We keep getting asked by machine shops and small assembly lines for something between a chain hoist and a robot. I want a floor-standing articulated crane: a folding arm with a powered lift that follows the operator's hand. It carries 80 kg at 2.3 m reach with 1.75 m of lift. It should also work as close as 0.7 m from its own centre, and over 270 degrees round it. Full load goes up at 30 m/min or better, 60 full-height lifts an hour, two shifts, indoors and dry. The hand force for up and down stays under 20 N. One hand must move the load sideways, and the arm must stay where it's left, even on a floor 2 mm per metre out of level.

We sell through handling-equipment dealers, and their people install it: two fitters and a stacker, so no piece over 150 kg. It bolts to an ordinary 200 mm concrete slab, on a foot no bigger than 500 mm square, under 3.1 m of headroom, and plugs into a 230 V, 10 A outlet. Whatever wears in the lift has to be changeable on site without stripping it down. It needs CE marking, a proof test at 125 % load, a stop button within the operator's reach, and a load that stays up when the power goes.

Plan on 120 a year, built to order. I'd like to build it for about 7,500 euros, parts and labour. We're a welding and assembly shop with small machine tools. We can't machine anything as long as a column, and at this volume I won't pay for hard moulds.

# The design

**What the load does to the arm**

The handle and hook will weigh about 5 kg, so the lift carries 85 kg: 834 N, or 1,030 N in the proof test. At 2.3 m the load alone gives 834 × 2.3 = 1.9 kN m at the shoulder. With the arms and hoist I estimate 2.7 kN m there and 1.1 kN m at the elbow. The proof test raises these to about 3.15 and 1.33 kN m.

**Rope rather than mast, and where the hoist sits**

A rigid lifting mast through the arm's end would stop the load swinging. At the top of its 1.75 m stroke it would stand above 4 m, against 3.1 m of headroom, so the load hangs on a single rope.

The hoist could sit at the arm's end, with a very short rope. Its estimated 30 kg would then add 30 × 1.2² = 43 kg m² about the elbow, all of it pushed by hand. Bolted behind the elbow, 260 mm from the axis, it adds 2 kg m² and counterweights the arm a little. The rope runs above the outer arm and over a sheave in the nose.

The arms are 1,100 and 1,200 mm long and swing 150° each way. Fully folded, the hook comes to 0.60 m from the column's axis. Motors on the pivots would add two drives and their safeguarding. One hand can do that work, so the pivots have none.

**A column that doesn't lean**

The column is 219 × 8 mm tube in S355. Strength asks far less: 2.7 kN m gives 10 MPa. Lean decides, because a tilted elbow axis makes the outer arm swing by itself. This tube leans about 0.8 mm per metre at full load; a 140 × 8 tube would lean four times as much and use up much of the elbow's friction. A 12 mm wall would bring the welded column to about 168 kg, over the 150 kg limit. With 8 mm it weighs about 127 kg.

Four gussets stand on a 420 mm square base. In the proof test the two M16 bonded anchors opposite the load, on average 350 mm from the edge that the base tips on, share 3.15 / 0.35 = 9 kN. All four reach 135 mm into the slab.

**Shoulder: one bearing and two rollers**

Two bearings in a hub would have to take the whole moment over little more than 100 mm. Instead the arm hangs on one bearing at the column's head, and a collar presses two track rollers on the tube 567 mm lower. Each level then carries 2.7 / 0.567 = 4.8 kN.

We can't turn a column, so the rollers run on unmachined tube. The head bearing is a self-aligning spherical roller bearing, 50 × 90 × 28, which lets the arm follow the tube's errors. Eccentric bushes set the rollers. This saves a machined track and serves the cost aim.

The rollers stand 47° either side of the inner arm. When the elbow folds fully, the hook lies 84° to one side, which takes load off the far roller. The shoulder's friction pad therefore sits behind the column, where its 530 N spring also holds both rollers on.

**Elbow**

Here there is no tube to lean on. Two opposed 30210 taper bearings sit with their middles 143 mm apart and take 1.1 / 0.143 = 7.7 kN each. The hollow 42CrMo4 spindle, 50 mm with a 24 mm bore, sees about 115 MPa at the lower bearing in the proof test. That stress reverses as the arm swings, so the steps have 1.2 mm fillets.

**Staying put, yet moving with one hand**

With an assumed friction of 0.25, the shoulder pad holds 530 × 0.25 × 0.1095 = 14.5 N m. The sloping floor asks for 2,700 × 0.002 = 5.4 N m. The elbow pad holds 8.7 N m against about 3 N m from floor and column lean. The shoulder drag is felt as 6 N at full reach and 24 N with the arm folded. Rubber buffers end both swings.

**The lift**

At 30 m/min the load needs 834 × 0.5 = 417 W before losses, so a 400 W motor is too small. I take a 750 W servo motor with a 25:1 planetary reducer. The 120 mm drum needs 834 × 0.06 = 50 N m; the drive gives 56 continuously and 110 at its peak. The spring-applied brake holds 3.2 × 25 = 80 N m, above the 62 N m of the proof load.

Lowering 60 full loads an hour returns 834 × 1.75 × 60 / 3,600 = 24 W on average, which suits a 100 W braking resistor.

The rope is 5 mm, on 24 diameters at the drum and 20 at the sheave. About 2.6 turns stay on the drum at the bottom. Its end carries a 9 mm swaged sleeve that sits in a pocket in the drum's end face. The fairlead's 11 mm throat lets the sleeve pass, and a 56 × 46 mm window in the hoist's frame gives access to the pocket.

**The handle**

The grip slides 16 mm each way between two springs, and a sensor reads its travel. The springs have 0.43 N/mm each, so full travel takes 2 × 0.43 × 16 = 14 N. A thrust bearing and slip ring let the handle turn freely under the rope. A beam beside the grip senses the hand. The stop button's two contacts feed separate channels of a safety relay.

**Making 120 a year**

- The arms are sawn hollow section and laser-cut S235, welded in jigs. Bearing seats are bored after welding, because welding moves them. The arms are then about 1.3 m long; whether your machines take that is still to be asked.
- The hoist frame is two 12 mm aluminium plates on three spigoted ties, which set the drum's bearing in line with the reducer.
- The hoist's middle housing is sand-cast in A356 with 5 mm walls and 1.2° draft. The control cover is vacuum-formed ABS. Both need only cheap tooling.
- The handle's shells are sintered PA12 and need none.
- Motor, reducer, driver, bearings, load cell, hook and safety parts are bought.

**Cables through the pivots**

With stops on both pivots, the 8 mm supply cable can twist, so mains slip rings aren't needed. It rises inside the column, leaves through the shoulder cap, runs inside the inner arm and passes up through the elbow spindle. Plugs at the hatch under the inner arm and at the hoist let it be replaced in sections. Bare, its loops would stand about 95 mm above the inner arm at the shoulder and hang as far below it at the elbow, where a snag could expose 230 V. Each therefore runs in a cover folded from 2 mm aluminium, with 112 mm of room. The covers go on last, with four M4 screws each, whose serrated washers earth them to the beam. A coiled cord round the rope serves the handle.

**Putting it up and looking after it**

Anchor the column, wire its terminals and fit the shoulder spindle. Lower the inner arm, then the outer arm, then bolt on the hoist with four M8 screws. Screw the rope's stud into the handle, hang the coiled cord from the nose and feed the rope in sleeve first, up through coil and fairlead, over the sheave and into the drum through the window. A rope change follows the same path, with the hoist's control and service covers, the drum's tail plate and the keeper rod over the sheave taken off.

**Check against the brief**

- 2.3 m reach, 1.75 m lift: met, with the hook from 0.02 to 1.77 m. 80 kg: met for the drive, 50 of 56 N m; the arms' sections and welds have to be worked out first. The proof test is still to be done; it uses the drive above its continuous torque for short lifts.
- Working in to 0.7 m: met, 0.60 m. Swing of 270°: met, 300°.
- 30 m/min: met, 40 m/min with the drum at 107 rpm.
- 60 lifts an hour: met for motor torque and resistor. Two-shift wear of rope, sheave and twisting cable is to be tested; fatigue of welds and elbow spindle, at 960 lifts a day, has to be calculated.
- Hand force under 20 N: 14 N from the springs; the sensor's spring and friction are to be tested.
- Staying put and one-hand movement: met on paper, to be tested, since both rest on the assumed friction.
- Headroom 3.1 m: met in use, about 2.75 m over the cable loop. To pass the collar over the shoulder spindle, the inner arm is lifted 630 mm and its top reaches 2.98 m. Forks under the beam would be at 2.82 m, with the stacker's mast usually higher still, so a cradle that holds the arm lower down must be designed; that lift is to be tested with a dealer's stacker. Foot: met, 420 mm.
- Heaviest piece: met, about 127 kg. The whole crane is estimated at 247 kg.
- Slab: met for depth, 135 of 200 mm; the pull on the concrete is to be tested. 230 V, 10 A outlet: met, about 850 W. Indoors and dry: met, IP 20.
- Load held without power: met, 80 N m of brake against 62. Stop button: missed at the top of the lift, where the handle carries it 2.2 m up, out of a short operator's reach; a second, lower button is needed. CE marking: missed while the supply cable's loop at the hoist is exposed; the rest is to be assessed.
- Wearing parts changed on site: met for rope, sheave, fairlead and coiled cord. Missed for the drum's three acetal rollers, which only a slack rope touches: they need the hoist's frame opened. Before release they must be split lengthwise, so that they clip round their ties with the frame closed; the way to them through the housing has to be worked out and may cost the casting another opening. Missed too for the slack-rope switch, whose roller runs on the taut rope: its screws must be moved to the frame's outside, with a way out for the switch.
- 7,500 euros: not costed; quotes and shop hours must be added up. Unpowered arms, unmachined tube as a track, cut-and-weld steelwork and cheap tooling serve it.

Weak spots still open: at the drive's peak, with the elbow at its worst angle, the less loaded roller keeps only an estimated 45 N; the arms must be weighed to confirm it, and the peak torque capped if it's less. A runaway past the final limit stops an estimated 7 mm before the coiled cord closes; if a trial stop runs longer, the final contact must be set lower. The supply cable's loop from the elbow's cap round the hoist is exposed. That can't stay, since a snagged loop could bare 230 V: it needs a fixed cover before release. The cover's shape has to be worked out: it must follow the crowned housing, clear the inner arm below and let the hood and control cover come off. The model doesn't have this cover or the second stop button yet, its three acetal rollers are still unsplit, and its slack-rope switch is still screwed on from inside the frame. The fairlead will wear, since every sideways move tows the arms by the rope; its life is to be tested.

design.py (build123d, millimetres) builds the pieces and their assembly, and ends with product, the parts list, where each made piece names the folder of its shop programs. Its other words: bodies: what moves as one, the first standing still; joins: how the copies of a body hold; joints: a tree, each at 0 in the pose drawn; holds_by: the pair that keeps a setting, or hand, or load; stops: copies that meet at the end of a range; couples: gears, screws, belts and cables; followers: pushed along until they touch; springs: their two ends; cables: drawn only; order: each copy with the way it comes from, and how far; show: about six seconds of the product at work; stands: false if it is held, hung or bolted down; mounted: what a wall, door or bench holds; slings: cloth or cord fast to two bodies; in_place: wound, tied or threaded where it sits; carries: the load of its use; yearly: how many are made in a year; spec: the ratings, loads, sizes and flows of such a product; drives: what moves each axis; tools: tool points with their payload; unit: two parts of one bought reducer or screw. Part 1 of 5:

FILE: design.py
"""Floor-mounted articulated jib crane with a servo rope hoist: 80 kg, 2.3 m reach, 1.75 m lift."""

from functools import cache
from math import atan2, cos, degrees, hypot, pi, radians, sin, tan

from build123d import *


# ---------------------------------------------------------------- axes
INNER_REACH, OUTER_REACH = 1100, 1200
SHOULDER_POSE, ELBOW_POSE, HANDLE_POSE = 204.5, 125, -39
SWING = 150  # each way from the middle, on both pivots
SHOULDER_MIDDLE = 100  # where the inner arm points at the middle of its swing
LIFT_UP, LIFT_DOWN = 600, 1150  # the coil closes 59 mm above the top of the lift
GRIP_TRAVEL = 16  # each way
PAYLOAD = 80

# ---------------------------------------------------------------- standard parts
PITCH = {3: 0.5, 4: 0.7, 5: 0.8, 6: 1, 8: 1.25, 10: 1.5, 12: 1.75, 16: 2}
FINE = 1.5  # pitch of glands, locknuts and roller studs
CLEAR = {3: 3.4, 4: 4.5, 5: 5.5, 6: 6.6, 8: 9, 10: 11, 16: 18}  # ISO 273 holes
COUNTERBORE = {4: 8, 6: 11, 8: 14, 10: 17.5}
CAP_HEAD = {3: (5.5, 2.5), 4: (7, 3), 5: (8.5, 4), 6: (10, 5), 8: (13, 6), 10: (16, 8)}  # ISO 4762: head, key
NUT = {8: (13, 6.8), 12: (18, 6), 16: (24, 14.8), 20: (30, 18)}  # across flats, height; M12 is the thin nut
WASHER = {12: (13, 37, 3), 16: (17, 30, 3)}  # ISO 7093 and ISO 7089
WEDGE_WASHER, SERRATED_WASHER, THICK_WASHER = (10.7, 16.6, 2.5), (4.3, 8, 0.5), (8.4, 21, 4)  # M10 wedge-lock pair, DIN 6798 M4, DIN 7349 M8
GLAND = {12: (15, 16.7, 22, 6.5), 16: (19, 21.2, 25, 10)}  # across flats, dome, height, bore
GLAND_THREAD, GLAND_NUT_H = 8, 4
SUPPLY_CABLE = 8
CLIP_REACH, CLIP_W, CLIP_T, CLIP_SQUEEZE = 11, 10, 1.5, 0.1  # P-clips
INSERT_L = 6
PRESS, DOWEL_PRESS = 0.05, 0.03  # interference of press fits in metal
K6, G6, N7, P7 = 0.01, -0.02, -0.02, -0.04  # middles of the ISO 286 fits on journals, spigots and seats
PLASTIC_PRESS, SCREW_BITE = 0.08, 0.015

# ---------------------------------------------------------------- column
BASE_W, BASE_T, BASE_CORNER, BASE_HOLE = 420, 15, 30, 120
ANCHOR_AT, ANCHOR_D, ANCHOR_H = (-180, 100), 16, 55
COLUMN_D, COLUMN_WALL, COLUMN_TOP = 219, 8, 2140
HEAD_T = 20
COLUMN_L = COLUMN_TOP - HEAD_T - BASE_T
INLET_Z = 103
GUSSET_T, GUSSET_H, GUSSET_FOOT, GUSSET_TOP, GUSSET_TOE, GUSSET_SNIPE = 12, 420, 148, 23, 6, 12
DOOR_Z, DOOR_HOLE, DOOR_H, DOOR_ANGLE, DOOR_T, DOOR_CORNER, DOOR_SCREW_PITCH = 185, (150, 70), 190, 50, 3, 8, 170  # hand hole in the column's back
PANEL_Y, PANEL_SIZE, PANEL_STUD, PANEL_CLIP = 66, (70, 240), (-16, 120), (-11, 217)  # behind it, for the supply's terminals
MAINS_BLOCK, MAINS_BLOCK_EARS = (36, 22, 18), 46

# ---------------------------------------------------------------- pivots
JOURNAL_D, CUP_D, CONE_W, CUP_W, BEARING_W = 50, 90, 20, 17, 21.75  # elbow: two ISO 355 30210
SPHERICAL_W, SPHERICAL_SEAT, SPHERICAL_WAY = 28, 12, 92  # shoulder: one sealed spherical roller bearing 50 x 90 x 28, under the hub's top
FLANGE_D, FLANGE_T = 132, 23
SPIGOT_L, SPINDLE_BORE, SPINDLE_BOLTS, SPINDLE_PCD, SPINDLE_SEAT = 18, 24, 6, 96, 12
SPINDLE_FILLET, CONE_CORNER = 1.2, 1.5  # at the elbow spindle's steps, and the corner of a 30210's bore that clears it
SEAL_D, SEAL_W, SEAL_DEPTH = 60, 8, 1  # DIN 3760 60 x 90 x 8
HUB_LIFT = FLANGE_T + 2  # underside of the hub over the underside of the flange
LOWER_CONE, UPPER_SEAT, HUB_BORE = 12, 27, 80  # from the hub's ends
LOCKNUT_D, LOCKNUT_H, SPINDLE_PROUD = 70, 14, 12
SHOULDER_HUB_D, SHOULDER_HUB_L, SHOULDER_SKIRT = 150, 145, 14
ELBOW_HUB_D, ELBOW_HUB_L = 127, 182
CAP_FLANGE_D, CAP_FLANGE_T, CAP_D, CAP_H, CAP_PCD, CAP_BOLTS = 112, 9, 80, 32, 102, 4
CAP_BORE, CAP_ROOF, CAP_SPIGOT, CAP_THREAD = 74, 9, 3, 10
BLOCK_T, BUFFER_Z = 25, 20
ELBOW_BUFFER = (30, 20, 8, 12)  # across, long, stud, stud's length; takes the outer arm's 8 J in 4 mm, with 4.2 kN
SHOULDER_BUFFER = (30, 25, 8, 12)  # takes the 45 J of a free swing in 11 mm, with 9.5 kN
SHOULDER_STOP_R = 88
DOG_X, DOG_L, DOG_H, DOG_T = 72, 31, 40, 20
BRAKE_L, BRAKE_W, BRAKE_H, BRAKE_GAP = 50, 46, 38, 3
BRAKE_AXIS, BRAKE_BORE, BRAKE_DEPTH, BRAKE_BOLT_X, BRAKE_BOLT_Y = 14, 15, 40, 25, 14
BRAKE_DOWEL_X, BRAKE_DOWEL_D, BRAKE_DOWEL_L, BRAKE_DOWEL_OUT = 40, 6, 16, 7  # they take the buffers' blow off the screws
PAD_L, SEAT_L, PLUNGER_D, ADJUSTER_L = 12, 3, BRAKE_BORE - 0.2, 30  # with the adjuster backed off the spring is free and the pad clears its track
BRAKE_SPRING = {"wire": 2.8, "outer": 14.2, "active_coils": 4, "free_length": 27, "fitted_length": 22}

# ---------------------------------------------------------------- inner arm
INNER_W, INNER_WALL, INNER_BOTTOM, INNER_START, INNER_END = 120, 5, 2185, 51, 1156
INNER_TOP = INNER_BOTTOM + INNER_W
INNER_INLET, INNER_OUTLET = 150, 900
HATCH_SIZE, HATCH_SCREWS = (100, 70), (62, 52)
HAND_HOLE = (80, 36)
BEAM_STUD_X, HATCH_STUD = INNER_OUTLET + 24, (24, 9)  # earth studs, reached through the hand hole
LOOP_WALL, LOOP_ROOM, LOOP_LAP, LOOP_SCREW = 2, 112, 30, 20  # covers of the supply cable's loops: sheet, room off the beam, lap on its sides, screws from its face
SHOULDER_LOOP, ELBOW_LOOP = (63, 254, (47, 107)), (997, 310, (-120, 120))  # each cover's middle along the beam, its length, its screws from the middle
SHEET = 4  # cheeks, guards, hatch and end plate
BOSS_D, BOSS_HEAD_D, BOSS_HEAD_T, BOSS_PROUD, BOSS_FLOOR = 80, 120, 20, 4, 12
POST_X, POST_T, POST_W, TUBE_WALL = 140, 40, 100, 4
BRACE_Z, BRACE_ANGLE, BRACE_H, BRACE_W = 1804, 33, 60, 80
BRACE_L = (INNER_BOTTOM - BRACE_Z) / sin(radians(BRACE_ANGLE))
VENT_D = 6
COLLAR_TOP, COLLAR_T, COLLAR_D, COLLAR_BORE, COLLAR_LAND, COLLAR_BACK = 1704, 12, 260, 225, 6, -30
POST_L = INNER_BOTTOM - COLLAR_TOP
GUARD_X, GUARD_Y, GUARD_LEGS, GUARD_ANGLE, GUARD_H = 30, 146, (78, 100), 60, 54
ROLLER_D, ROLLER_W, ROLLER_STUD, ROLLER_STUD_L, ROLLER_ANGLE = 52, 24, 20, 41, 47  # KR 52
ROLLER_THREAD = 21
ROLLER_R = (COLUMN_D + ROLLER_D) / 2
ECCENTRIC_D, ECCENTRIC_THROW, ECCENTRIC_FLANGE_D, ECCENTRIC_FLANGE_T, ECCENTRIC_FLATS = 28, 2, 38, 9, 32
COLLAR_BRAKE_R, COLLAR_BRAKE_ANGLE = COLUMN_D / 2 + BRAKE_GAP, 190  # behind the column, where its spring holds both rollers on

# ---------------------------------------------------------------- outer arm
ELBOW_Z = INNER_TOP + BOSS_HEAD_T
OUTER_W, OUTER_H, OUTER_BOTTOM, OUTER_START, OUTER_INLET = 50, 100, 2400, 60, 128
OUTER_GAP = OUTER_W - 2 * SHEET
HAUNCH_Z = ELBOW_Z + HUB_LIFT
HAUNCH_X, HAUNCH_KNEE, HAUNCH_ANGLE, HAUNCH_RISE, SOLE_T, SOLE_TAIL = 60, 356, 16.5, 51, 8, 147
STITCH_GAPS, STITCH_DEPTH = ((135, 261), (306, 448)), 2  # unwelded lengths between haunch and beam
ELBOW_BRAKE_R = FLANGE_D / 2 + BRAKE_GAP
NOSE_X, NOSE_L, NOSE_H, NOSE_CHIN, NOSE_FLAT, CHIN_ANGLE, BROW_ANGLE = 955, 262, 243, 115, 89, 55, 51
SOCKET_X = 1018
ROPE_D = 5
SHEAVE_PITCH, SHEAVE_D, SHEAVE_W, SHEAVE_Z, GROOVE_R, GROOVE_FLANK = 100, 108, 26, 2575, 2.75, 20
SHEAVE_X = OUTER_REACH - SHEAVE_PITCH / 2
SHEAVE_BEARING = (15, 32, 9)  # 6002
SPACER_D, SPACER_L = 20, 8
FORK_PLAY = 1  # keeper and hanger stand so far off the far cheek
WAVE_WASHER, WAVE_FREE = (21, 27, 2), 3.5  # as fitted; it takes up the welded fork's width, 1 mm either way
AXLE_HEAD_D, AXLE_HEAD_T, AXLE_THREAD = 24, 3, 20
AXLE_TAIL_D, AXLE_TAIL_L, AXLE_FLATS = 9, 7, 7  # a spanner holds the axle here while its nut is turned
KEEPER_D, KEEPER_L, KEEPER_Z, KEEPER_THREAD = 10, OUTER_GAP - FORK_PLAY, 2635, (5, 11)
HANGER_Z = OUTER_BOTTOM + NOSE_CHIN
HANGER_D, HANGER_T, HANGER_H, HANGER_BLOCK, HANGER_SCREWS, HANGER_SCREW_Z = 92, 6, 16, (-14, 12.5), (-8, 6), 9
FAIRLEAD_D, FAIRLEAD_THROAT, FAIRLEAD_MOUTH, FAIRLEAD_FLARE, FAIRLEAD_FLANGE, FAIRLEAD_SCREWS = 18, 11, 18, 14, (40, 3), 30  # the rope's sleeve passes it
COIL_R, COIL_CABLE, COIL_TURNS, COIL_TAPER = 43, 6, 22, 0.5
STUB_Z, BRACKET_X, BRACKET_T, BRACKET_W, BRACKET_H = 2460, -95, 12, 170, 144
MOUNT_Y, MOUNT_Z, DOWEL_D, DOWEL_L = 72, 55, 8, 24

# ---------------------------------------------------------------- hoist: x forward, y up, z along the drum toward the control cover
DRUM_X, DRUM_Z = -260, 2570
RATIO = 25
DRUM_PITCH_D, DRUM_D, DRUM_W, DRUM_EDGE = 120, 119, 56, 1
DRUM_FLANGE, DRUM_FLANGE_PCD, DRUM_THREAD = (92, 140, 4), 104, 8  # the flanges stand 1.5 rope diameters over the rope
DRUM_LEAD, DRUM_TIP, DRUM_GROOVE_ANGLE = 6, 2.9, 60
DRUM_HUB_D, DRUM_HUB_L, DRUM_BORE, KEY_W, KEY_L, KEY_TOP = 40, 15, 20, 6, 28, 12.8  # DIN 6885 A 6 x 6; the hub floats 1 mm off the shaft's shoulder
LIGHTENING_D, LIGHTENING_R, LIGHTENING_ANGLES = 22, 34, (150, 240, 330)
TAIL_R, TAIL_TURN, TAIL_ARC, TAIL_W, TAIL_DEPTH = 20, 30, 75, 6, 7.2  # the way for the rope's end, in the drum's end face
ROPE_EXIT, WOUND_TURNS = 9.5, 5.75 - TAIL_TURN / 360  # 2.6 dead turns at the bottom of the lift, a spare groove at the top
SLEEVE, SLEEVE_POCKET = (9, 12), (13, 12, 9.2)  # the stop sleeve on the rope's end, and its pocket
TAIL_PLATE_R, TAIL_PLATE_W, TAIL_SCREW_R, TAIL_SCREW_PITCH = 34, 44, 42, 32
STUB_L, STUB_COLLAR, TONGUE_W, TONGUE_L = 24, 22, 4, 5
DRUM_BEARING = (17, 35, 10)  # 6003
FRAME_GAP, FRAME_T, FACE_T, FACE_H, FACE_Y, FACE_GROOVE = 72, 12, 15, 164, -100, 3
FRAME_OUT = FRAME_GAP / 2 + FRAME_T
FACE_X = BRACKET_X - DRUM_X - FACE_T
FRAME_EDGE = FACE_X + FACE_GROOVE
FRAME_OUTLINE = ((FRAME_EDGE, -122), (FRAME_EDGE, -22), (134, -22), (134, 62), (104, 92), (-82, 92), (-112, 62), (-112, -135), (-92, -155), (40, -155))
FRAME_SCREWS = (-110, -72, -34)
TIE_D, TIE_R, TIE_ANGLES, TIE_THREAD = 16, 81, (105, 215, 325), (8, 15)
TIE_SPIGOT_D, TIE_SPIGOT_L = 12, 6  # they set the drum's bearing in line with the reducer
DRUM_ROLLER_D, DRUM_ROLLER_W = 34, DRUM_W - 2  # on the ties, 1.5 mm off the rope: they keep a slack rope in its groove
DRUM_ROLLER_BORE, DRUM_ROLLER_HUB, DRUM_ROLLER_L = TIE_D + 0.2, 20, FRAME_GAP - 0.4
SLACK_AT, SLACK_SIZE, SLACK_HOLES, SLACK_ROLLER = (112, 22), (22, 32, 14), 20, (12, 48)
WINDOW_AT, WINDOW_D = (100, -42), 30
SERVICE_AT, SERVICE_SIZE = (61, 0), (56, 46)  # tail plate and sleeve come out through it
SERVICE_COVER, SERVICE_COVER_X, SERVICE_SCREW_X, SERVICE_SCREW_PITCH = (70, 50, 1.5), 67.5, 96, 30
REDUCER_D, REDUCER_L, REDUCER_PILOT, REDUCER_PCD, REDUCER_SHAFT = 80, 113, 60, 70, 40  # size 80 planetary reducer
CLAMP_HUB_D, CLAMP_SCREW_X, CLAMP_SCREW_Z, CLAMP_SEAT = 40, 14, REDUCER_L - 14, 6
MOTOR_W, MOTOR_L, MOTOR_FLANGE, MOTOR_PILOT, MOTOR_PCD, MOTOR_SHAFT = 80, 135, 8, 70, 90, (19, 35)  # 80 mm servo flange
DRIVER_AT, DRIVER_SIZE, DRIVER_EARS = (17, -105), (150, 60, 132), 160
RESISTOR_AT, RESISTOR_SIZE, RESISTOR_BODY, RESISTOR_EARS = (82, 25), (47.5, 65, 24), 27, (37, 35)  # 100 W case
SUPPLY_AT, SUPPLY_SIZE, SUPPLY_HOLES = (-60, -104), (99, 82, 30), ((-45, 36), (45, -36))
RAIL_AT, RAIL_L, RAIL_HOLES, RAIL_H = (-76, 8), 66, 52, 7.5  # IEC 60715 top-hat rail 35 x 7.5
BREAKER_X, TERMINAL_X = -8, 16  # along the rail
RELAY_RAIL_AT, CONTACTOR_X, RELAY_X = (52, 59), -11, 10  # an upright rail, and places along it
BREAKER, CONTACTOR, RELAY = (36, 81, 44, 62), (18, 81, 44, 62), (22.5, 99, 80, 114)  # width, length, shoulder, height
EARTH_AT = (-60, 76)
LIMIT_W, LIMIT_HOLES, LIMIT_H = 64, 52, 55
BOARD_T = 1.6
CONTROL_AT, CONTROL_SIZE, CONTROL_HOLES, STANDOFF_H = (45, -98), (100, 72), (90, 62), 10
CONTROL_SOCKETS = {"supply": (-43, 8), "limits": (-29, 29), "relay": (-3, 29), "handle": (26, 29), "slack": (43, 16), "thermal": (43, 3), "brake": (43, -14), "driver": (10, -29), "recovery": (-26, -30)}
HOIST_MID, HOIST_FRONT, HOIST_BACK, HOIST_HALF, HOIST_CROWN_X = -29, FACE_X - 2.5, -151, 166, -48
CROWN_R, BACK_R, HOIST_CORNER = 420, 650, 42
SHELL_HALF, SHELL_WALL, SHELL_SPIGOT, SHELL_DRAFT, CHIN_BOTTOM, CHIN_X = 75, 5, 20, 1.2, -183, (55, 95)
SHELL_TAPER = SHELL_HALF * tan(radians(SHELL_DRAFT))
SPIGOT_INSET, SPIGOT_MOUTH, SHELL_BOSS_D, SHELL_THREAD = 6, 11, 13, 7  # the spigot is milled, and has 0.8 mm of play at its rim
SNOUT_Y, SNOUT_D, SNOUT_X, SNOUT_RECESS = 60, 142, 20, 5
SNOUT_FACE = FACE_X + FACE_T - SNOUT_RECESS
GUIDE_SIZE, GUIDE_SLOT, GUIDE_HOLES = (84, 30, 8), (44, FAIRLEAD_THROAT), 68
SIGNAL_OUTLET_AT = (15, 12)  # y, z on the snout's face
MAINS_INLET_AT, MAINS_INLET_ANGLE = (-118, -187, 0), 240
CLIP_AT, CLIP_ANGLE = (130, 52), 25  # holds the supply lead away from the rope
RECOVERY_AT, RECOVERY_HOLE = (-126, -90), 16.5  # key switch behind the hood
COVER_ROWS = ((0, 0, 0), (76, 4.2, 0), (132, 30, 14))  # height, inset, rake in front
COVER_H, COVER_DOME, COVER_EDGE, COVER_WALL = 124, 1500, 12, 2.5
COVER_SCREW_ANGLES, COVER_SCREW_YS, COVER_SCREW_Z, COVER_SEAM, COVER_WASHER = (-6, 17), (-6, 42), 10, 0.5, (4.2, 9, 1.5)
HOOD_AT, HOOD_SIZE, HOOD_CORNER, HOOD_KNEE, HOOD_L, HOOD_RAKE, HOOD_WALL = (17.5, -42.5), (205, 245), 22, 120, 230, 68, 1.5
HOOD_EAR, HOOD_FOOT, HOOD_RELIEF, HOOD_LIP = 9, (16, 105), 2, 3
SHELL_SCREWS, HOOD_SCREWS = ([(HOOD_AT[0] + side * (HOOD_SIZE[0] / 2 + off), y) for side in (-1, 1) for y in rows] for off, rows in ((6, (-100, 35)), (HOOD_EAR, (-75, 10))))
VENT_SIZE, VENT_PITCH, VENT_COUNT = (44, 5), 14, 9

# ---------------------------------------------------------------- handle: z from the top plate's upper face
HANDLE_Z = 1642
NECK_Z, NECK_TOP, NECK_D, NECK_TOP_D, NECK_ROOF, WALL = 4.5, 93, 92, 74, 9, 3
NECK_SOCKET_AT, PLUG_TURN = (0, 45, 45), -25
COIL_END = 68  # the coil's last turn lies round the neck
STEM_D, STEM_HEAD_D, STEM_HEAD, STEM_TOP, STEM_FLATS, STEM_THREAD = 20, 32, (0.5, 8), 105, 16, 23
CIRCLIP, CIRCLIP_GROOVE = (19, 25, 1.2), 1.3  # DIN 471 20 x 1.2
THRUST = (20, 35, 10)  # 51104
SWIVEL_FLANGE_D, SWIVEL_FLANGE_T, SWIVEL_D, SWIVEL_H, SWIVEL_PCD, BUSH_D = 72, 6, 46, 28, 59, 23
SLIP_D, SLIP_H, SLIP_PIN_R, SLIP_PIN_HOLE, WIRE_R, WIRE_HOLE = 54, 38, 18, (3.2, 6), 29, 7
PLATE_D, PLATE_T, PLATE_PCD, PLATE_LOCK_WAY, LOCK_SCREW_L = 86, 13, 75, 27, 8
HEAD_ASPECT, HEAD_SIDE_R, HEAD_CORNER = 0.92, 240, 0.24
UPPER_ROWS = ((-52, 121), (-34, 119), (-16, 117), (-6, 111), (3, 102))  # height, width
BAND_ROWS = ((-106, 121), (-93, 126), (-79, 128), (-65, 127), (-52, 123))
LOWER_ROWS = ((-128, 88), (-121, 103), (-114, 112), (-106, 118))
PILLARS, PILLAR_D, SHELL_SCREW_L = (82, 72), 11, 70
STOP_Z, STOP_FACE, STOP_D, STOP_PANEL = -29, 55.5, 25, (66, 36, 1)
DISPLAY_Z, DISPLAY_SIZE, DISPLAY_FLOOR = -76, (40, 16, 5.5), 53
KEY_X, KEY_D, KEY_FLOOR = 31, 12, 55.5
CELL_D, CELL_H, CELL_FLATS, ROD_HEAD_FLATS, FLATS_L = 34, 30, 30, 27, 12
ROD_HEAD_D, ROD_HEAD_L, ROD_D, ROD_L, ROD_THREADS = 32, 44, 18, 190, (21, 38)
ROD_HEAD_THREAD = ROD_THREADS[0] + 3
ROD_HEAD_Z = -PLATE_T - CELL_H - NUT[12][1] - ROD_HEAD_L
SENSOR_X, SENSOR_D, SENSOR_L, PROBE_D, PROBE_L = 26, 12, 66, 4, 62
HAND_SENSOR_R, HAND_SENSOR_D, HAND_SENSOR_L = 28, 8, 20  # its beam runs 7 mm off the grip's far side, where either hand's fingers close
HANDLE_BOARD_Z, HANDLE_BOARD, HANDLE_BOARD_TABS, HANDLE_BOARD_HOLES = -88, (108, 56), (66, 88), (94, 36)
HANDLE_SOCKETS = {"line": (0, 38), "cell": (-37, 0), "slide": (46, 0), "hand": (-47, 0), "display": (0, -36), "keys": (22, -38), "stop": (-22, -38)}
GRIP_TOP = ROD_HEAD_Z - GRIP_TRAVEL
GRIP_L, SKIRT_D, SKIRT_L, GRIP_D, GRIP_FLANGE_D = 170, 70, 22, 43, 80
GRIP_RIM = 9 - GRIP_L
POCKET_D, UPPER_POCKET, LOWER_POCKET, GUIDE_RIB, GUIDE_DEPTH = 25, 39, 72, 12, 40
REFLECTOR_D, REFLECTOR_T, REFLECTOR_PRESS, REFLECTOR_Z = 10, 4, 0.1, GRIP_RIM + 3.5  # in the grip's flange
UPPER_SPRING = {"wire": 1.4, "outer": 23, "active_coils": 9, "free_length": 80, "fitted_length": UPPER_POCKET + GRIP_TRAVEL}
LOWER_SPRING = {**UPPER_SPRING, "free_length": 90}  # longer by what the grip weighs
RETAINER_TOP = GRIP_TOP - GRIP_L + LOWER_POCKET - LOWER_SPRING["fitted_length"]
RETAINER_D, RETAINER_FOOT, RETAINER_FLATS = 28, 8, 24
RETAINER_L = RETAINER_TOP - (GRIP_TOP - GRIP_L - GRIP_TRAVEL - RETAINER_FOOT)
EYE_NUT_L, EYE_DROP, CHAIN_WIRE, RING_R, LINK_STRAIGHT = 30, 40, 10, 13, 28
EYE_PIN_D, EYE_PIN_L, EYE_PIN_DROP = 4, 26, 10  # ISO 8752, through eye nut and rod
EYE_TURN, LINK_TURN, HOOK_TURN = 36, -54, 24
LINK_DROP = 2 * RING_R - CHAIN_WIRE + LINK_STRAIGHT / 2  # from the centre of an eye to the middle of the link
HOOK_BOWL, HOOK_R = 58, 19

# ---------------------------------------------------------------- frames
SHOULDER = Rot(0, 0, SHOULDER_POSE)
ELBOW = SHOULDER * Pos(INNER_REACH, 0, 0)
OUTER = ELBOW * Rot(0, 0, ELBOW_POSE)
UPRIGHT = Rot(90, 0, 0)
HOIST = OUTER * Pos(DRUM_X, 0, DRUM_Z) * UPRIGHT
DRIVE = HOIST * Rot(180, 0, -90)  # z toward the motor, x up
HANDLE = Pos((OUTER * Pos(OUTER_REACH, 0, HANDLE_Z)).position) * Rot(0, 0, HANDLE_POSE)
FLIP = Rot(180, 0, 0)
UP = (Align.CENTER, Align.CENTER, Align.MIN)
DOWN = (Align.CENTER, Align.CENTER, Align.MAX)
CUT = Mode.SUBTRACT


def facing(origin, z_dir, x_dir=None):
    return Location(Plane(origin=origin, z_dir=z_dir, x_dir=x_dir))


def polar(radius, angle):
    return radius * cos(radians(angle)), radius * sin(radians(angle))


def circle_of(diameter, count, start=0):
    return [polar(diameter / 2, start + 360 * k / count) for k in range(count)]


def corners(width, height, centre=(0, 0)):
    return [(centre[0] + i * width / 2, centre[1] + j * height / 2) for i in (-1, 1) for j in (-1, 1)]


def pair(distance, centre=(0, 0), angle=0):
    return [(centre[0] + x, centre[1] + y) for x, y in circle_of(distance, 2, angle)]


# ---------------------------------------------------------------- sketches and cutters
def half_section(points, bevel=0.5):
    """The (radius, z) outline of a round piece, its square outer corners broken by bevel."""
    ring = [Vector(*p) for p in points]
    sense = sum(a.cross(b).Z for a, b in zip(ring, ring[1:] + ring[:1]))
    outline = []
    for a, b, c in zip(ring[-1:] + ring, ring, ring[1:] + ring[:1]):
        before, after = (a - b).normalized(), (c - b).normalized()
        size = min(bevel, 0.45 * (a - b).length, 0.45 * (c - b).length)
        broken = size and b.X > 0 and abs(before.dot(after)) < 0.2 and after.cross(before).Z * sense > 0
        outline += [b + before * size, b + after * size] if broken else [b]
    with BuildSketch(Plane.XZ) as section:
        Polygon(*outline, align=None)
    return section.sketch


def ring_section(bore, outside, length, bevel=0.3):
    return half_section([(bore / 2, 0), (outside / 2, 0), (outside / 2, length), (bore / 2, length)], bevel)


def hexagon(flats, z=0):
    with BuildSketch(Plane.XY.offset(z)) as sketch:
        RegularPolygon(flats / 2, 6, major_radius=False)
    return sketch.sketch


def hollow_section(width, height, wall, plane):
    """EN 10219 cold-formed section: outer corners of two walls' radius."""
    with BuildSketch(plane) as sketch:
        RectangleRounded(width, height, 2 * wall)
        RectangleRounded(width - 2 * wall, height - 2 * wall, wall, mode=CUT)
    return sketch.sketch


def bent_section(legs, angle, thickness):
    """A strip along x that bends up once; the legs are measured to its outer corner."""
    radius, (dx, dy) = 1.25 * thickness, polar(legs[1], angle)
    nx, ny = polar(thickness, angle + 90)
    with BuildSketch(Plane.XZ) as sketch:
        Polygon((0, 0), (legs[0], 0), (legs[0] + dx, dy), (legs[0] + dx + nx, dy + ny),
                (legs[0] - thickness * tan(radians(angle / 2)), thickness), (0, thickness), align=None)
        fillet(sketch.vertices().sort_by_distance((legs[0], 0, 0))[0], radius + thickness)
        fillet(sketch.vertices().sort_by_distance((legs[0] - thickness * tan(radians(angle / 2)), thickness, 0))[0], radius)
    return sketch.sketch


def tap_drill_depth(size, depth):
    return depth + 2 * PITCH[size]


@cache
def tapped(size, depth):
    """A blind thread below z = 0, with the rest of its tap-drill hole."""
    core, bottom = (size - PITCH[size]) / 2, tap_drill_depth(size, depth)
    with BuildPart() as cutter:
        revolve(half_section([(0, 0), (size / 2, 0), (size / 2, -depth), (core, -depth), (core, -bottom), (0, -bottom - 0.6 * core)], 0), Axis.Z)
    return cutter.part


def insert_seat(size):
    """The hole for a heat-set insert, below z = 0."""
    Cylinder((size + 1) / 2, INSERT_L + 2, align=DOWN, mode=CUT)


def spanner_flats(across, top, length):
    """Two flats that face along y, from z = top down."""
    with Locations(*[(x, y, top) for x, y in pair(2 * across, angle=90)]):
        Box(2 * across, across, length, align=DOWN, mode=CUT)


# ================================================================ column
ANCHORS = [tuple(Vector(*ANCHOR_AT).rotate(Axis.Z, 90 * k))[:2] for k in range(4)]
SPINDLE_HOLES = circle_of(SPINDLE_PCD, SPINDLE_BOLTS)
CAP_HOLES = circle_of(CAP_PCD, CAP_BOLTS, 45)


def make_base_plate():
    with BuildPart() as plate:
        with BuildSketch():
            RectangleRounded(BASE_W, BASE_W, BASE_CORNER)
            Circle(BASE_HOLE / 2, mode=CUT)  # vents and drains the column
            with Locations(*ANCHORS):
                Circle(CLEAR[ANCHOR_D] / 2, mode=CUT)
        extrude(amount=BASE_T)
    return plate.part


def make_gusset():
    with BuildPart() as gusset:
        with BuildSketch():
            Polygon((GUSSET_SNIPE, 0), (GUSSET_FOOT, 0), (GUSSET_FOOT, GUSSET_TOE), (GUSSET_TOP, GUSSET_H), (0, GUSSET_H), (0, GUSSET_SNIPE), align=None)
        extrude(amount=GUSSET_T)
    return gusset.part


DOOR_PLACE = facing((0, COLUMN_D / 2, DOOR_Z - BASE_T), (0, 1, 0), (0, 0, 1))
DOOR_HOLES = pair(DOOR_SCREW_PITCH)
DOOR_DEPTH = 2 * COLUMN_WALL
MAINS_BLOCK_AT = (0, DOOR_Z - BASE_T)
MAINS_BLOCK_HOLES = pair(MAINS_BLOCK_EARS, MAINS_BLOCK_AT)


def make_column_tube():
    with BuildPart() as tube:
        revolve(ring_section(COLUMN_D - 2 * COLUMN_WALL, COLUMN_D, COLUMN_L, 0), Axis.Z)
        with Locations(facing((0, -COLUMN_D / 2, INLET_Z - BASE_T), (0, -1, 0))):
            Cylinder(16 / 2, 2 * COLUMN_WALL, align=DOWN, mode=CUT)  # M16 x 1.5 for the supply gland
        with BuildSketch(Plane(DOOR_PLACE)):
            SlotOverall(*DOOR_HOLE)
            with Locations(*DOOR_HOLES):
                Circle(5 / 2)
        extrude(amount=-DOOR_DEPTH, mode=CUT)
    return tube.part


def make_column_door():
    """Rolled to the column; it closes the hand hole in front of the supply's terminals."""
    with BuildPart() as door:
        with BuildSketch(Plane.XZ), Locations((COLUMN_D / 2, 0)):
            Rectangle(DOOR_T, DOOR_H, align=(Align.MIN, Align.CENTER))
        revolve(axis=Axis.Z, revolution_arc=DOOR_ANGLE)
        fillet(door.edges().group_by(SortBy.LENGTH)[0], DOOR_CORNER)
        with Locations(Rot(0, 0, DOOR_ANGLE / 2) * Pos(COLUMN_D / 2, 0) * Rot(0, 90, 0)), Locations(*DOOR_HOLES):
            Cylinder(CLEAR[5] / 2, 4 * DOOR_T, mode=CUT)
    return door.part


def make_terminal_panel():
    """Stands on the base plate inside the column; carries the terminals, the column's earth stud and the rising cable's clip."""
    with BuildPart() as panel:
        with BuildSketch() as outline:
            Rectangle(*PANEL_SIZE, align=(Align.CENTER, Align.MIN))
            fillet(outline.vertices().group_by(Axis.Y)[-1], 8)
        extrude(amount=-SHEET)
        with Locations(*MAINS_BLOCK_HOLES, PANEL_STUD, PANEL_CLIP):
            Hole(4 / 2)
    return panel.part


def make_head_plate():
    with BuildPart() as plate:
        Cylinder(COLUMN_D / 2, HEAD_T, align=UP)
        Hole(JOURNAL_D / 2)
        with Locations(*SPINDLE_HOLES):
            Hole(10 / 2)
    return plate.part


BLOCK_ANGLE, BLOCK_THREAD = 180 - SWING, SHOULDER_BUFFER[3] + 1.5
BLOCK_HALF, BLOCK_R, _ = Vector(-DOG_T / 2 - SHOULDER_BUFFER[1], SHOULDER_STOP_R).rotate(Axis.Z, -BLOCK_ANGLE)
ELBOW_BLOCK_R = (BLOCK_HALF * cos(radians(BLOCK_ANGLE)) + BRAKE_W / 2 + ELBOW_BUFFER[1]) / sin(radians(BLOCK_ANGLE))
BLOCK_SEATS = [facing((side * BLOCK_HALF, 0, 0), polar(1, side * (90 - BLOCK_ANGLE) - 90)) for side in (-1, 1)]


def make_stop_block():
    """A wedge beside each pivot, y outward; each of its ends carries a buffer square to the dog."""
    mitre = BLOCK_T / 2 * tan(radians(BLOCK_ANGLE))
    with BuildPart() as block:
        with BuildSketch():
            Trapezoid(2 * (BLOCK_HALF + mitre), BLOCK_T, 90 - BLOCK_ANGLE, rotation=180)
        extrude(amount=BUFFER_Z, both=True)
        for seat in BLOCK_SEATS:
            with Locations(seat):
                add(tapped(SHOULDER_BUFFER[2], BLOCK_THREAD), mode=CUT)
    return block.part


# ================================================================ pivots
SHOULDER_NUT_Z = HUB_LIFT + SHOULDER_HUB_L - SPHERICAL_SEAT  # the locknuts' seats, over the flanges' undersides
ELBOW_NUT_Z = HUB_LIFT + ELBOW_HUB_L - UPPER_SEAT + BEARING_W
ELBOW_WAIST = (HUB_LIFT + LOWER_CONE + CONE_W + 1, ELBOW_NUT_Z - CONE_W - 2)
JOURNAL_R, SEAT_R = (JOURNAL_D + G6) / 2, (CUP_D + P7) / 2


def spindle(hub_length, land, nut, waist=()):
    """Hollow spindle: spigot, flange, land, journal, M50 x 1.5. As on a wheel's stub axle, the inner rings slide on and the nut holds them."""
    relief, bore, top = JOURNAL_D / 2 - 1.2, SPINDLE_BORE / 2, HUB_LIFT + hub_length + SPINDLE_PROUD
    spigot = JOURNAL_D / 2 - 0.02
    with BuildPart() as part:
        revolve(half_section([
            (bore, -SPIGOT_L), (spigot, -SPIGOT_L), (spigot, 0), (FLANGE_D / 2, 0), (FLANGE_D / 2, FLANGE_T), (SEAL_D / 2, FLANGE_T), (SEAL_D / 2, land),
            (JOURNAL_R, land), *waist, (JOURNAL_R, nut - 3), (relief, nut - 3), (relief, nut + 1), (JOURNAL_D / 2, nut + 1), (JOURNAL_D / 2, top), (bore, top)], 1), Axis.Z)
        with Locations(*[(x, y, FLANGE_T) for x, y in SPINDLE_HOLES]):
            CounterBoreHole(CLEAR[10] / 2, COUNTERBORE[10] / 2, FLANGE_T - SPINDLE_SEAT, FLANGE_T)
    return part.part


def make_shoulder_spindle():
    return spindle(SHOULDER_HUB_L, SHOULDER_NUT_Z - SPHERICAL_W, SHOULDER_NUT_Z)


def make_elbow_spindle():
    """Two journals with a waist between them; its flange is also the brake's track. The swinging arm bends it to and fro, so its steps are rounded."""
    (low, high), waist, land = ELBOW_WAIST, JOURNAL_D / 2 - 0.5, HUB_LIFT + LOWER_CONE
    with BuildPart() as part:
        add(spindle(ELBOW_HUB_L, land, ELBOW_NUT_Z, [(JOURNAL_R, low), (waist, low + 3), (waist, high - 3), (JOURNAL_R, high)]))
        for radius, z in ((SEAL_D / 2, FLANGE_T), (JOURNAL_R, land)):
            fillet(part.edges().sort_by_distance((0, radius, z))[0], SPINDLE_FILLET)
    return part.part


def hub(outline, length):
    """A hub with the threads for its cap; its bearing seats are bored to size after welding."""
    with BuildPart() as part:
        revolve(half_section(outline, 1), Axis.Z)
        with Locations(*[(x, y, length) for x, y in CAP_HOLES]):
            add(tapped(4, CAP_THREAD), mode=CUT)
    return part.part


def make_shoulder_hub():
    """Hangs on one self-aligning bearing."""
    skirt, radius, length = FLANGE_D / 2, SHOULDER_HUB_D / 2, SHOULDER_HUB_L
    recess, high, low = length - CAP_SPIGOT - 1, length - SPHERICAL_SEAT, length - SPHERICAL_SEAT - SPHERICAL_W
    return hub([
        (skirt, 0), (skirt, SHOULDER_SKIRT), (radius, SHOULDER_SKIRT), (radius, length), (SEAT_R, length), (SEAT_R, recess), (HUB_BORE / 2, recess),
        (HUB_BORE / 2, high), (SEAT_R, high), (SEAT_R, low), (SPHERICAL_WAY / 2, low - 2), (SPHERICAL_WAY / 2, 0)], length)


def make_elbow_hub():
    """Two cup seats that face apart."""
    radius, length, low, high = ELBOW_HUB_D / 2, ELBOW_HUB_L, LOWER_CONE + BEARING_W, ELBOW_HUB_L - UPPER_SEAT
    return hub([(radius, 0), (radius, length), (SEAT_R, length), (SEAT_R, high), (HUB_BORE / 2, high), (HUB_BORE / 2, low), (SEAT_R, low), (SEAT_R, 0)], length)


def make_pivot_cap():
    spigot, ceiling = CUP_D / 2 - 0.05, CAP_H - CAP_ROOF
    with BuildPart() as cap:
        revolve(half_section([
            (CAP_BORE / 2, -CAP_SPIGOT), (spigot, -CAP_SPIGOT), (spigot, 0), (CAP_FLANGE_D / 2, 0), (CAP_FLANGE_D / 2, CAP_FLANGE_T), (CAP_D / 2, CAP_FLANGE_T),
            (CAP_D / 2, CAP_H - 4), (CAP_D / 2 - 4, CAP_H), (16 / 2, CAP_H), (16 / 2, ceiling), (CAP_BORE / 2, ceiling)]), Axis.Z)
        with Locations(*CAP_HOLES):
            Hole(CLEAR[4] / 2)
    return cap.part


def make_stop_dog():
    """Welded into the corner between the beam, the hub and its skirt; its foot clears the spindle's flange."""
    hub_r, skirt_r, tip = SHOULDER_HUB_D / 2, FLANGE_D / 2, DOG_X + DOG_L
    hub_z = COLUMN_TOP + HUB_LIFT - INNER_BOTTOM
    with BuildPart() as dog:
        with BuildSketch() as outline:
            Polygon((hub_r, 0), (hub_r, hub_z + SHOULDER_SKIRT), (skirt_r, hub_z + SHOULDER_SKIRT), (skirt_r, hub_z + 2), (DOG_X, hub_z - 2), (DOG_X, -DOG_H), (tip, -DOG_H), (tip, 0), align=None)
            fillet(outline.vertices().group_by(Axis.Y)[0], 3)
        extrude(amount=DOG_T)
    return dog.part


BRAKE_HOLES = pair(2 * BRAKE_BOLT_Y, (BRAKE_BOLT_X, 0), 90)
BRAKE_DOWELS = pair(2 * BRAKE_BOLT_Y, (BRAKE_DOWEL_X, 0), 90)
BRAKE_BOLT_SEAT = BRAKE_H - 9
SPRING_END = PAD_L - BRAKE_GAP + BRAKE_SPRING["fitted_length"]
BRAKE_LINE = facing((0, 0, BRAKE_AXIS), (1, 0, 0))  # z runs outward along the plunger's bore


def make_brake_block():
    """Holds the drag brake's plunger; at the elbow it is also the dog that meets the buffers."""
    with BuildPart() as block:
        with BuildSketch():
            RectangleRounded(BRAKE_L, BRAKE_W, 3, align=(Align.MIN, Align.CENTER))
        extrude(amount=BRAKE_H)
        with Locations(BRAKE_LINE):
            Cylinder(BRAKE_BORE / 2, BRAKE_DEPTH, align=UP, mode=CUT)
            Cylinder(8 / 2, BRAKE_L, align=UP, mode=CUT)
        with Locations(*[(x, y, BRAKE_H) for x, y in BRAKE_HOLES]):
            CounterBoreHole(CLEAR[8] / 2, COUNTERBORE[8] / 2, BRAKE_H - BRAKE_BOLT_SEAT)
        with Locations(*BRAKE_DOWELS):
            Hole((BRAKE_DOWEL_D - DOWEL_PRESS) / 2)
    return block.part


def make_brake_pad():
    with BuildPart() as pad:
        revolve(ring_section(0, PLUNGER_D, PAD_L, 0.8), Axis.Z)
    return pad.part


def make_spring_seat():
    nose = BRAKE_SPRING["outer"] / 2 - BRAKE_SPRING["wire"] - 0.3
    with BuildPart() as seat:
        revolve(half_section([(0, -3), (nose, -3), (nose, 0), (PLUNGER_D / 2, 0), (PLUNGER_D / 2, SEAT_L), (0, SEAT_L)]), Axis.Z)
    return seat.part


def coil_spring(sizes):
    with BuildPart() as spring:
        revolve(ring_section(sizes["outer"] - 2 * sizes["wire"], sizes["outer"], sizes["fitted_length"], 0), Axis.Z)
    return spring.part


def make_brake_spring():
    return coil_spring(BRAKE_SPRING)


# ================================================================ inner arm
HATCH_HOLES = corners(*HATCH_SCREWS)
LOOP_THREADS = [(middle + x, side * (INNER_W / 2 - LOOP_SCREW)) for side, (middle, _, screws) in ((1, SHOULDER_LOOP), (-1, ELBOW_LOOP)) for x in screws]


def make_inner_beam():
    with BuildPart() as beam:
        extrude(hollow_section(INNER_W, INNER_W, INNER_WALL, Plane.YZ.offset(INNER_START)), INNER_END - INNER_START)
        Cylinder(SHOULDER_HUB_D / 2, 2 * INNER_W, mode=CUT)  # saddle for the hub
        with Locations((INNER_REACH, 0)):
            Hole(BOSS_D / 2 + 0.2)
        with Locations((INNER_INLET, 0, INNER_W / 2)):
            Cylinder(16 / 2, INNER_WALL, align=DOWN, mode=CUT)  # M16 x 1.5 for a gland
        with Locations(*[Pos(x, 0, z) * UPRIGHT for x, z in LOOP_THREADS]):
            Cylinder(4 / 2, 2 * INNER_W, mode=CUT)  # through both sides, for the loop covers
        with Locations((BEAM_STUD_X, 0, INNER_W / 2)):
            Cylinder(4 / 2, INNER_WALL, align=DOWN, mode=CUT)
        with BuildSketch(Plane.XY.offset(-INNER_W / 2)), Locations((INNER_OUTLET, 0)):
            SlotOverall(*HAND_HOLE)
            with Locations(*HATCH_HOLES):
                Circle(4 / 2)
        extrude(amount=INNER_WALL, mode=CUT)
    return beam.part


def make_hatch():
    """Closes the hand hole through which the supply cable is drawn, and carries that cable's socket."""
    with BuildPart() as hatch:
        with BuildSketch():
            RectangleRounded(*HATCH_SIZE, 8)
        extrude(amount=SHEET)
        Hole(16 / 2)  # M16 x 1.5
        with Locations(*HATCH_HOLES):
            Hole(CLEAR[4] / 2)
        with Locations(HATCH_STUD):
            Hole(4 / 2)
    return hatch.part


def loop_cover(length, screws):
    """Folded from one blank; its corners stay open, so that the sides spring over the beam. z = 0 is the beam's face."""
    height = LOOP_ROOM + LOOP_WALL
    with BuildPart() as sides:
        extrude(hollow_section(INNER_W + 2 * LOOP_WALL, 2 * height, LOOP_WALL, Plane.YZ), length / 2 - 3 * LOOP_WALL, both=True)
        split(bisect_by=Plane.XY.offset(-LOOP_LAP), keep=Keep.TOP)
    with BuildPart() as ends:
        extrude(hollow_section(length, 2 * height, LOOP_WALL, Plane.XZ), INNER_W / 2 - 3 * LOOP_WALL, both=True)
        split(bisect_by=Plane.XY.offset(1), keep=Keep.TOP)
    with BuildPart() as cover:
        add(sides.part)
        add(ends.part)
        with Locations(*[Pos(x, 0, -LOOP_SCREW) * UPRIGHT for x in screws]):
            Cylinder(CLEAR[4] / 2, 2 * INNER_W, mode=CUT)
    return cover.part


def make_shoulder_cover():
    """Spans the pivot cap too; there its sides end just over the hub."""
    middle, length, screws = SHOULDER_LOOP
    hub_top = COLUMN_TOP + HUB_LIFT + SHOULDER_HUB_L - INNER_TOP
    with BuildPart() as cover:
        add(loop_cover(length, screws))
        with Locations((SHOULDER_HUB_D / 2 + 10 - middle, 0, hub_top + 2)):
            Box(length, 2 * INNER_W, 2 * LOOP_LAP, align=(Align.MAX, Align.CENTER, Align.MAX), mode=CUT)
    return cover.part


def make_elbow_cover():
    """Hangs under the inner beam, over hatch, plug and guide bush."""
    return loop_cover(*ELBOW_LOOP[1:])


def make_end_plate():
    with BuildPart() as plate:
        with BuildSketch():
            RectangleRounded(INNER_W, INNER_W, 2 * INNER_WALL)
        extrude(amount=SHEET)
    return plate.part


BOSS_L = INNER_W + BOSS_PROUD


def make_elbow_boss():
    floor = BOSS_FLOOR - BOSS_L
    with BuildPart() as boss:
        revolve(half_section([
            (0, -BOSS_L), (BOSS_D / 2, -BOSS_L), (BOSS_D / 2, 0), (BOSS_HEAD_D / 2, 0), (BOSS_HEAD_D / 2, BOSS_HEAD_T),
            (JOURNAL_D / 2, BOSS_HEAD_T), (JOURNAL_D / 2, floor), (0, floor)], 1), Axis.Z)
        Hole(16 / 2)  # M16 x 1.5 for the guide bush
        with Locations(*SPINDLE_HOLES):
            Hole(10 / 2)
    return boss.part


def make_post():
    with BuildPart() as post:
        extrude(hollow_section(POST_T, POST_W, TUBE_WALL, Plane.XY), POST_L)
        with Locations(facing((POST_T / 2, 0, BRACE_Z - COLLAR_TOP), (1, 0, 0))):
            Cylinder(VENT_D / 2, TUBE_WALL, align=DOWN, mode=CUT)  # vents the brace
    return post.part


def make_brace():
    with BuildPart() as brace:
        extrude(hollow_section(BRACE_H, BRACE_W, TUBE_WALL, Plane.YZ.offset(-BRACE_H)), BRACE_L + 3 * BRACE_H)
        split(bisect_by=Plane((0, 0, 0), z_dir=polar(1, -BRACE_ANGLE)), keep=Keep.TOP)
        split(bisect_by=Plane((BRACE_L, 0, 0), z_dir=polar(1, 90 - BRACE_ANGLE)), keep=Keep.BOTTOM)
    return brace.part


ROLLERS = [polar(ROLLER_R, side * ROLLER_ANGLE) for side in (1, -1)]
ECCENTRICS = [Rot(0, 0, side * ROLLER_ANGLE) * Pos(ROLLER_R, -ECCENTRIC_THROW) * Rot(0, 0, 90) for side in (1, -1)]
ECCENTRIC_HOLES = [tuple(place.position)[:2] for place in ECCENTRICS]
COLLAR_BRAKE = Rot(0, 0, COLLAR_BRAKE_ANGLE) * Pos(COLLAR_BRAKE_R, 0)
COLLAR_BRAKE_HOLES, COLLAR_DOWELS = ([tuple((COLLAR_BRAKE * Pos(x, y)).position)[:2] for x, y in holes] for holes in (BRAKE_HOLES, BRAKE_DOWELS))


def make_collar():
    """Rings the column: two track rollers bear on it in front, and the shoulder brake's sprung pad from behind."""
    side, front = GUARD_Y + COLLAR_LAND, POST_X + POST_T / 2 + COLLAR_LAND
    knee = GUARD_X + GUARD_LEGS[0] + COLLAR_LAND * tan(radians(GUARD_ANGLE / 2))
    cheek = side - (front - knee) * tan(radians(GUARD_ANGLE))
    with BuildPart() as collar:
        with BuildSketch() as outline:
            Polygon((COLLAR_BACK, -side), (knee, -side), (front, -cheek), (front, cheek), (knee, side), (COLLAR_BACK, side), align=None)
            fillet(outline.vertices(), 10)
            Circle(COLLAR_D / 2)
            with Locations(COLLAR_BRAKE):
                RectangleRounded(BRAKE_L, BRAKE_W + COLLAR_LAND, COLLAR_LAND, align=(Align.MIN, Align.CENTER))
            Circle(COLLAR_BORE / 2, mode=CUT)
            with Locations((POST_X, 0)):
                Circle(COLLAR_T / 2, mode=CUT)  # vents the post
        extrude(amount=COLLAR_T)
        with Locations(*ECCENTRIC_HOLES):
            Hole(ECCENTRIC_D / 2)
        with Locations(*COLLAR_BRAKE_HOLES):
            Hole(8 / 2)
        with Locations(*COLLAR_DOWELS):
            Hole(BRAKE_DOWEL_D / 2 + 0.05)
    return collar.part


def make_roller_eccentric():
    """Turned by its flats, it sets a roller against the column; the roller's nut then clamps it."""
    shank, flange, top = ECCENTRIC_D / 2 - 0.03, ECCENTRIC_FLANGE_D / 2, COLLAR_T - 0.5
    with BuildPart() as bush:
        revolve(half_section([(0, -ECCENTRIC_FLANGE_T), (flange, -ECCENTRIC_FLANGE_T), (flange, 0), (shank, 0), (shank, top), (0, top)]), Axis.Z)
        with Locations(*pair(ECCENTRIC_FLATS + ECCENTRIC_FLANGE_T, angle=90)):
            Box(ECCENTRIC_FLANGE_D, ECCENTRIC_FLANGE_T, ECCENTRIC_FLANGE_T, align=DOWN, mode=CUT)
        with Locations((ECCENTRIC_THROW, 0)):
            Hole(ROLLER_STUD / 2)
    return bush.part


def make_roller_guard():
    with BuildPart() as guard:
        extrude(bent_section(GUARD_LEGS, GUARD_ANGLE, SHEET), GUARD_H / 2, both=True)
    return guard.part


# ================================================================ outer arm
def outer_tube(length):
    with BuildPart() as tube:
        extrude(hollow_section(OUTER_W, OUTER_H, TUBE_WALL, Plane.YZ.offset(OUTER_START)), length - OUTER_START)
        Cylinder(ELBOW_HUB_D / 2, 2 * OUTER_H, mode=CUT)  # saddle for the hub
    return tube.part


def make_outer_beam():
    with BuildPart() as beam:
        add(outer_tube(NOSE_X))
        with Locations((OUTER_INLET, 0, OUTER_H / 2)):
            Cylinder(12 / 2, TUBE_WALL, align=DOWN, mode=CUT)  # M12 x 1.5 for a gland
    return beam.part


HOIST_STUB_L = -BRACKET_X - BRACKET_T


def make_hoist_stub():
    return outer_tube(HOIST_STUB_L)


MOUNT_HOLES = corners(2 * MOUNT_Y, 2 * MOUNT_Z)
DOWEL_HOLES = pair(2 * MOUNT_Y)


def make_hoist_bracket():
    with BuildPart() as bracket:
        with BuildSketch():
            RectangleRounded(BRACKET_W, BRACKET_H, 6)
        extrude(amount=BRACKET_T)
        Hole(BRACKET_T / 2)  # vents the stub
        with Locations(*MOUNT_HOLES):
            Hole(CLEAR[8] / 2)
        with Locations(*DOWEL_HOLES):
            Hole(DOWEL_D / 2 + 0.05)
    return bracket.part


def make_haunch_side():
    knee = HAUNCH_KNEE - HAUNCH_X
    tip = knee + (HAUNCH_RISE - SHEET) / tan(radians(HAUNCH_ANGLE))
    with BuildPart() as side:
        with BuildSketch():
            Polygon((0, 0), (knee, 0), (tip, HAUNCH_RISE - SHEET), (tip, HAUNCH_RISE), (0, HAUNCH_RISE), align=None)
            for start, end in STITCH_GAPS:
                with Locations(((start + end) / 2 - HAUNCH_X, HAUNCH_RISE)):
                    SlotOverall(end - start, 2 * STITCH_DEPTH, mode=CUT)
        extrude(amount=SHEET)
    return side.part


SOLE_LEGS = (HAUNCH_KNEE - HAUNCH_X, SOLE_TAIL)

SOLE_HOLES, SOLE_DOWELS = ([(ELBOW_BRAKE_R - HAUNCH_X + x, y) for x, y in holes] for holes in (BRAKE_HOLES, BRAKE_DOWELS))


def make_haunch_sole():
    with BuildPart() as sole:
        extrude(bent_section(SOLE_LEGS, HAUNCH_ANGLE, SOLE_T), OUTER_GAP / 2, both=True)
        with Locations((-HAUNCH_X, 0)):
            Hole(ELBOW_HUB_D / 2 + 0.2)
        with Locations(*SOLE_HOLES):
            Hole(8 / 2)
        with Locations(*SOLE_DOWELS):
            Hole(BRAKE_DOWEL_D / 2 + 0.05)
    return sole.part


def make_far_cheek():
    chin = NOSE_FLAT + NOSE_CHIN / tan(radians(CHIN_ANGLE))
    brow = (NOSE_H - OUTER_H) / tan(radians(BROW_ANGLE))
    with BuildPart() as cheek:
        with BuildSketch() as outline:
            Polygon((0, 0), (NOSE_FLAT, 0), (chin, NOSE_CHIN), (NOSE_L, NOSE_CHIN), (NOSE_L, NOSE_H), (brow, NOSE_H), (0, OUTER_H), align=None)
            fillet(outline.vertices().filter_by(lambda v: v.X > 1), 2)
            with Locations((SHEAVE_X - NOSE_X, SHEAVE_Z - OUTER_BOTTOM)):
                Circle(SPACER_D / 2 + 0.2, mode=CUT)
        extrude(amount=SHEET)
    return cheek.part


def make_nose_cheek():
    """Keeper and hanger are screwed to this cheek alone, so that nothing has to match the welded fork's width."""
    with BuildPart() as cheek:
        add(make_far_cheek())
        with Locations((SHEAVE_X - NOSE_X, KEEPER_Z - OUTER_BOTTOM)):
            Hole(CLEAR[5] / 2)
        with Locations(*[(OUTER_REACH - NOSE_X + x, NOSE_CHIN + HANGER_SCREW_Z) for x in HANGER_SCREWS]):
            Hole(CLEAR[4] / 2)
    return cheek.part


CHIN_LEGS = (NOSE_FLAT, 138)


def make_nose_sole():
    with BuildPart() as sole:
        extrude(bent_section(CHIN_LEGS, CHIN_ANGLE, SHEET), OUTER_GAP / 2, both=True)
        with Locations((SOCKET_X - NOSE_X, 0)):
            Hole(16 / 2)  # M16 x 1.5 for the signal socket
    return sole.part


def make_nose_strip():
    """Closes the nose between its cheeks: one at the brow, one at the front."""
    with BuildPart() as strip:
        Box(NOSE_H - NOSE_CHIN, OUTER_GAP, SHEET, align=(Align.MIN, Align.CENTER, Align.MIN))
    return strip.part


def make_sheave():
    seat, rim, half, rib = (SHEAVE_BEARING[1] - PLASTIC_PRESS) / 2, SHEAVE_D / 2, SHEAVE_W / 2, SPACER_L / 2
    centre = (SHEAVE_PITCH - ROPE_D) / 2 + GROOVE_R
    drop, width = GROOVE_R * sin(radians(GROOVE_FLANK)), GROOVE_R * cos(radians(GROOVE_FLANK))
    mouth = width + (rim - centre + drop) * tan(radians(GROOVE_FLANK))
    with BuildPart() as sheave:
        revolve(half_section([(seat, -half), (rim, -half), (rim, half), (seat, half), (seat, rib), (seat - 2, rib), (seat - 2, -rib), (seat, -rib)]), Axis.Z)
        with BuildSketch(Plane.XZ):
            with BuildLine():
                Polyline((centre - drop, width), (rim, mouth), (rim, -mouth), (centre - drop, -width))
                ThreePointArc((centre - drop, -width), (centre - GROOVE_R, 0), (centre - drop, width))
            make_face()
        revolve(axis=Axis.Z, mode=CUT)
    return sheave.part


AXLE_L = OUTER_W + WAVE_WASHER[2] - 0.5
AXLE_END = AXLE_L + AXLE_THREAD + AXLE_TAIL_L
SHEAVE_SEATS = (-SPACER_L / 2 - SHEAVE_BEARING[2], SPACER_L / 2)
AXLE_COLLAR_L = OUTER_W / 2 + SHEAVE_SEATS[0]
AXLE_SLEEVE_L = AXLE_COLLAR_L + WAVE_WASHER[2]


def make_sheave_axle():
    """Its nut clamps collar, bearings, spacer and sleeve, not the fork; collar and sleeve lie in the cheeks, and a wave washer draws its head home."""
    journal, collar = SHEAVE_BEARING[0] / 2 - 0.005, SPACER_D / 2
    with BuildPart() as axle:
        revolve(half_section([
            (0, -AXLE_HEAD_T), (AXLE_HEAD_D / 2, -AXLE_HEAD_T), (AXLE_HEAD_D / 2, 0), (collar, 0), (collar, AXLE_COLLAR_L), (journal, AXLE_COLLAR_L), (journal, AXLE_L), (4.7, AXLE_L),
            (4.7, AXLE_L + 3), (6, AXLE_L + 3), (6, AXLE_L + AXLE_THREAD), (AXLE_TAIL_D / 2, AXLE_L + AXLE_THREAD), (AXLE_TAIL_D / 2, AXLE_END),
            (1.5, AXLE_END), (0, AXLE_END - 2.6)], 0.8), Axis.Z)
        spanner_flats(AXLE_FLATS, AXLE_END, AXLE_TAIL_L)
    return axle.part


def axle_ring(length):
    with BuildPart() as ring:
        revolve(ring_section(SHEAVE_BEARING[0] + 0.2, SPACER_D, length), Axis.Z)
    return ring.part


def make_sheave_spacer():
    return axle_ring(SPACER_L)


def make_axle_sleeve():
    return axle_ring(AXLE_SLEEVE_L)


def make_rope_keeper():
    with BuildPart() as keeper:
        revolve(ring_section(0, KEEPER_D, KEEPER_L), Axis.Z)
        with Locations(FLIP):
            add(tapped(*KEEPER_THREAD), mode=CUT)
    return keeper.part


COIL_CLIP_H = COIL_CABLE / 2 + CLIP_T  # from a clip's seat to the cable's middle
COIL_START = -HANGER_T - COIL_CLIP_H
HANGER_CLIP = Pos(0, CLIP_REACH - COIL_R, -HANGER_T) * Rot(0, 0, -90) * FLIP
HANGER_INSERTS = [facing((x, -OUTER_GAP / 2, HANGER_SCREW_Z), (0, -1, 0)) for x in HANGER_SCREWS]
FAIRLEAD_HOLES = pair(FAIRLEAD_SCREWS, angle=90)
FAIRLEAD_L = HANGER_T + HANGER_H


def clip_boss():
    """The boss and insert's hole for a P-clip's screw, below z = 0."""
    Cylinder(5, INSERT_L + 3, align=DOWN)
    insert_seat(4)
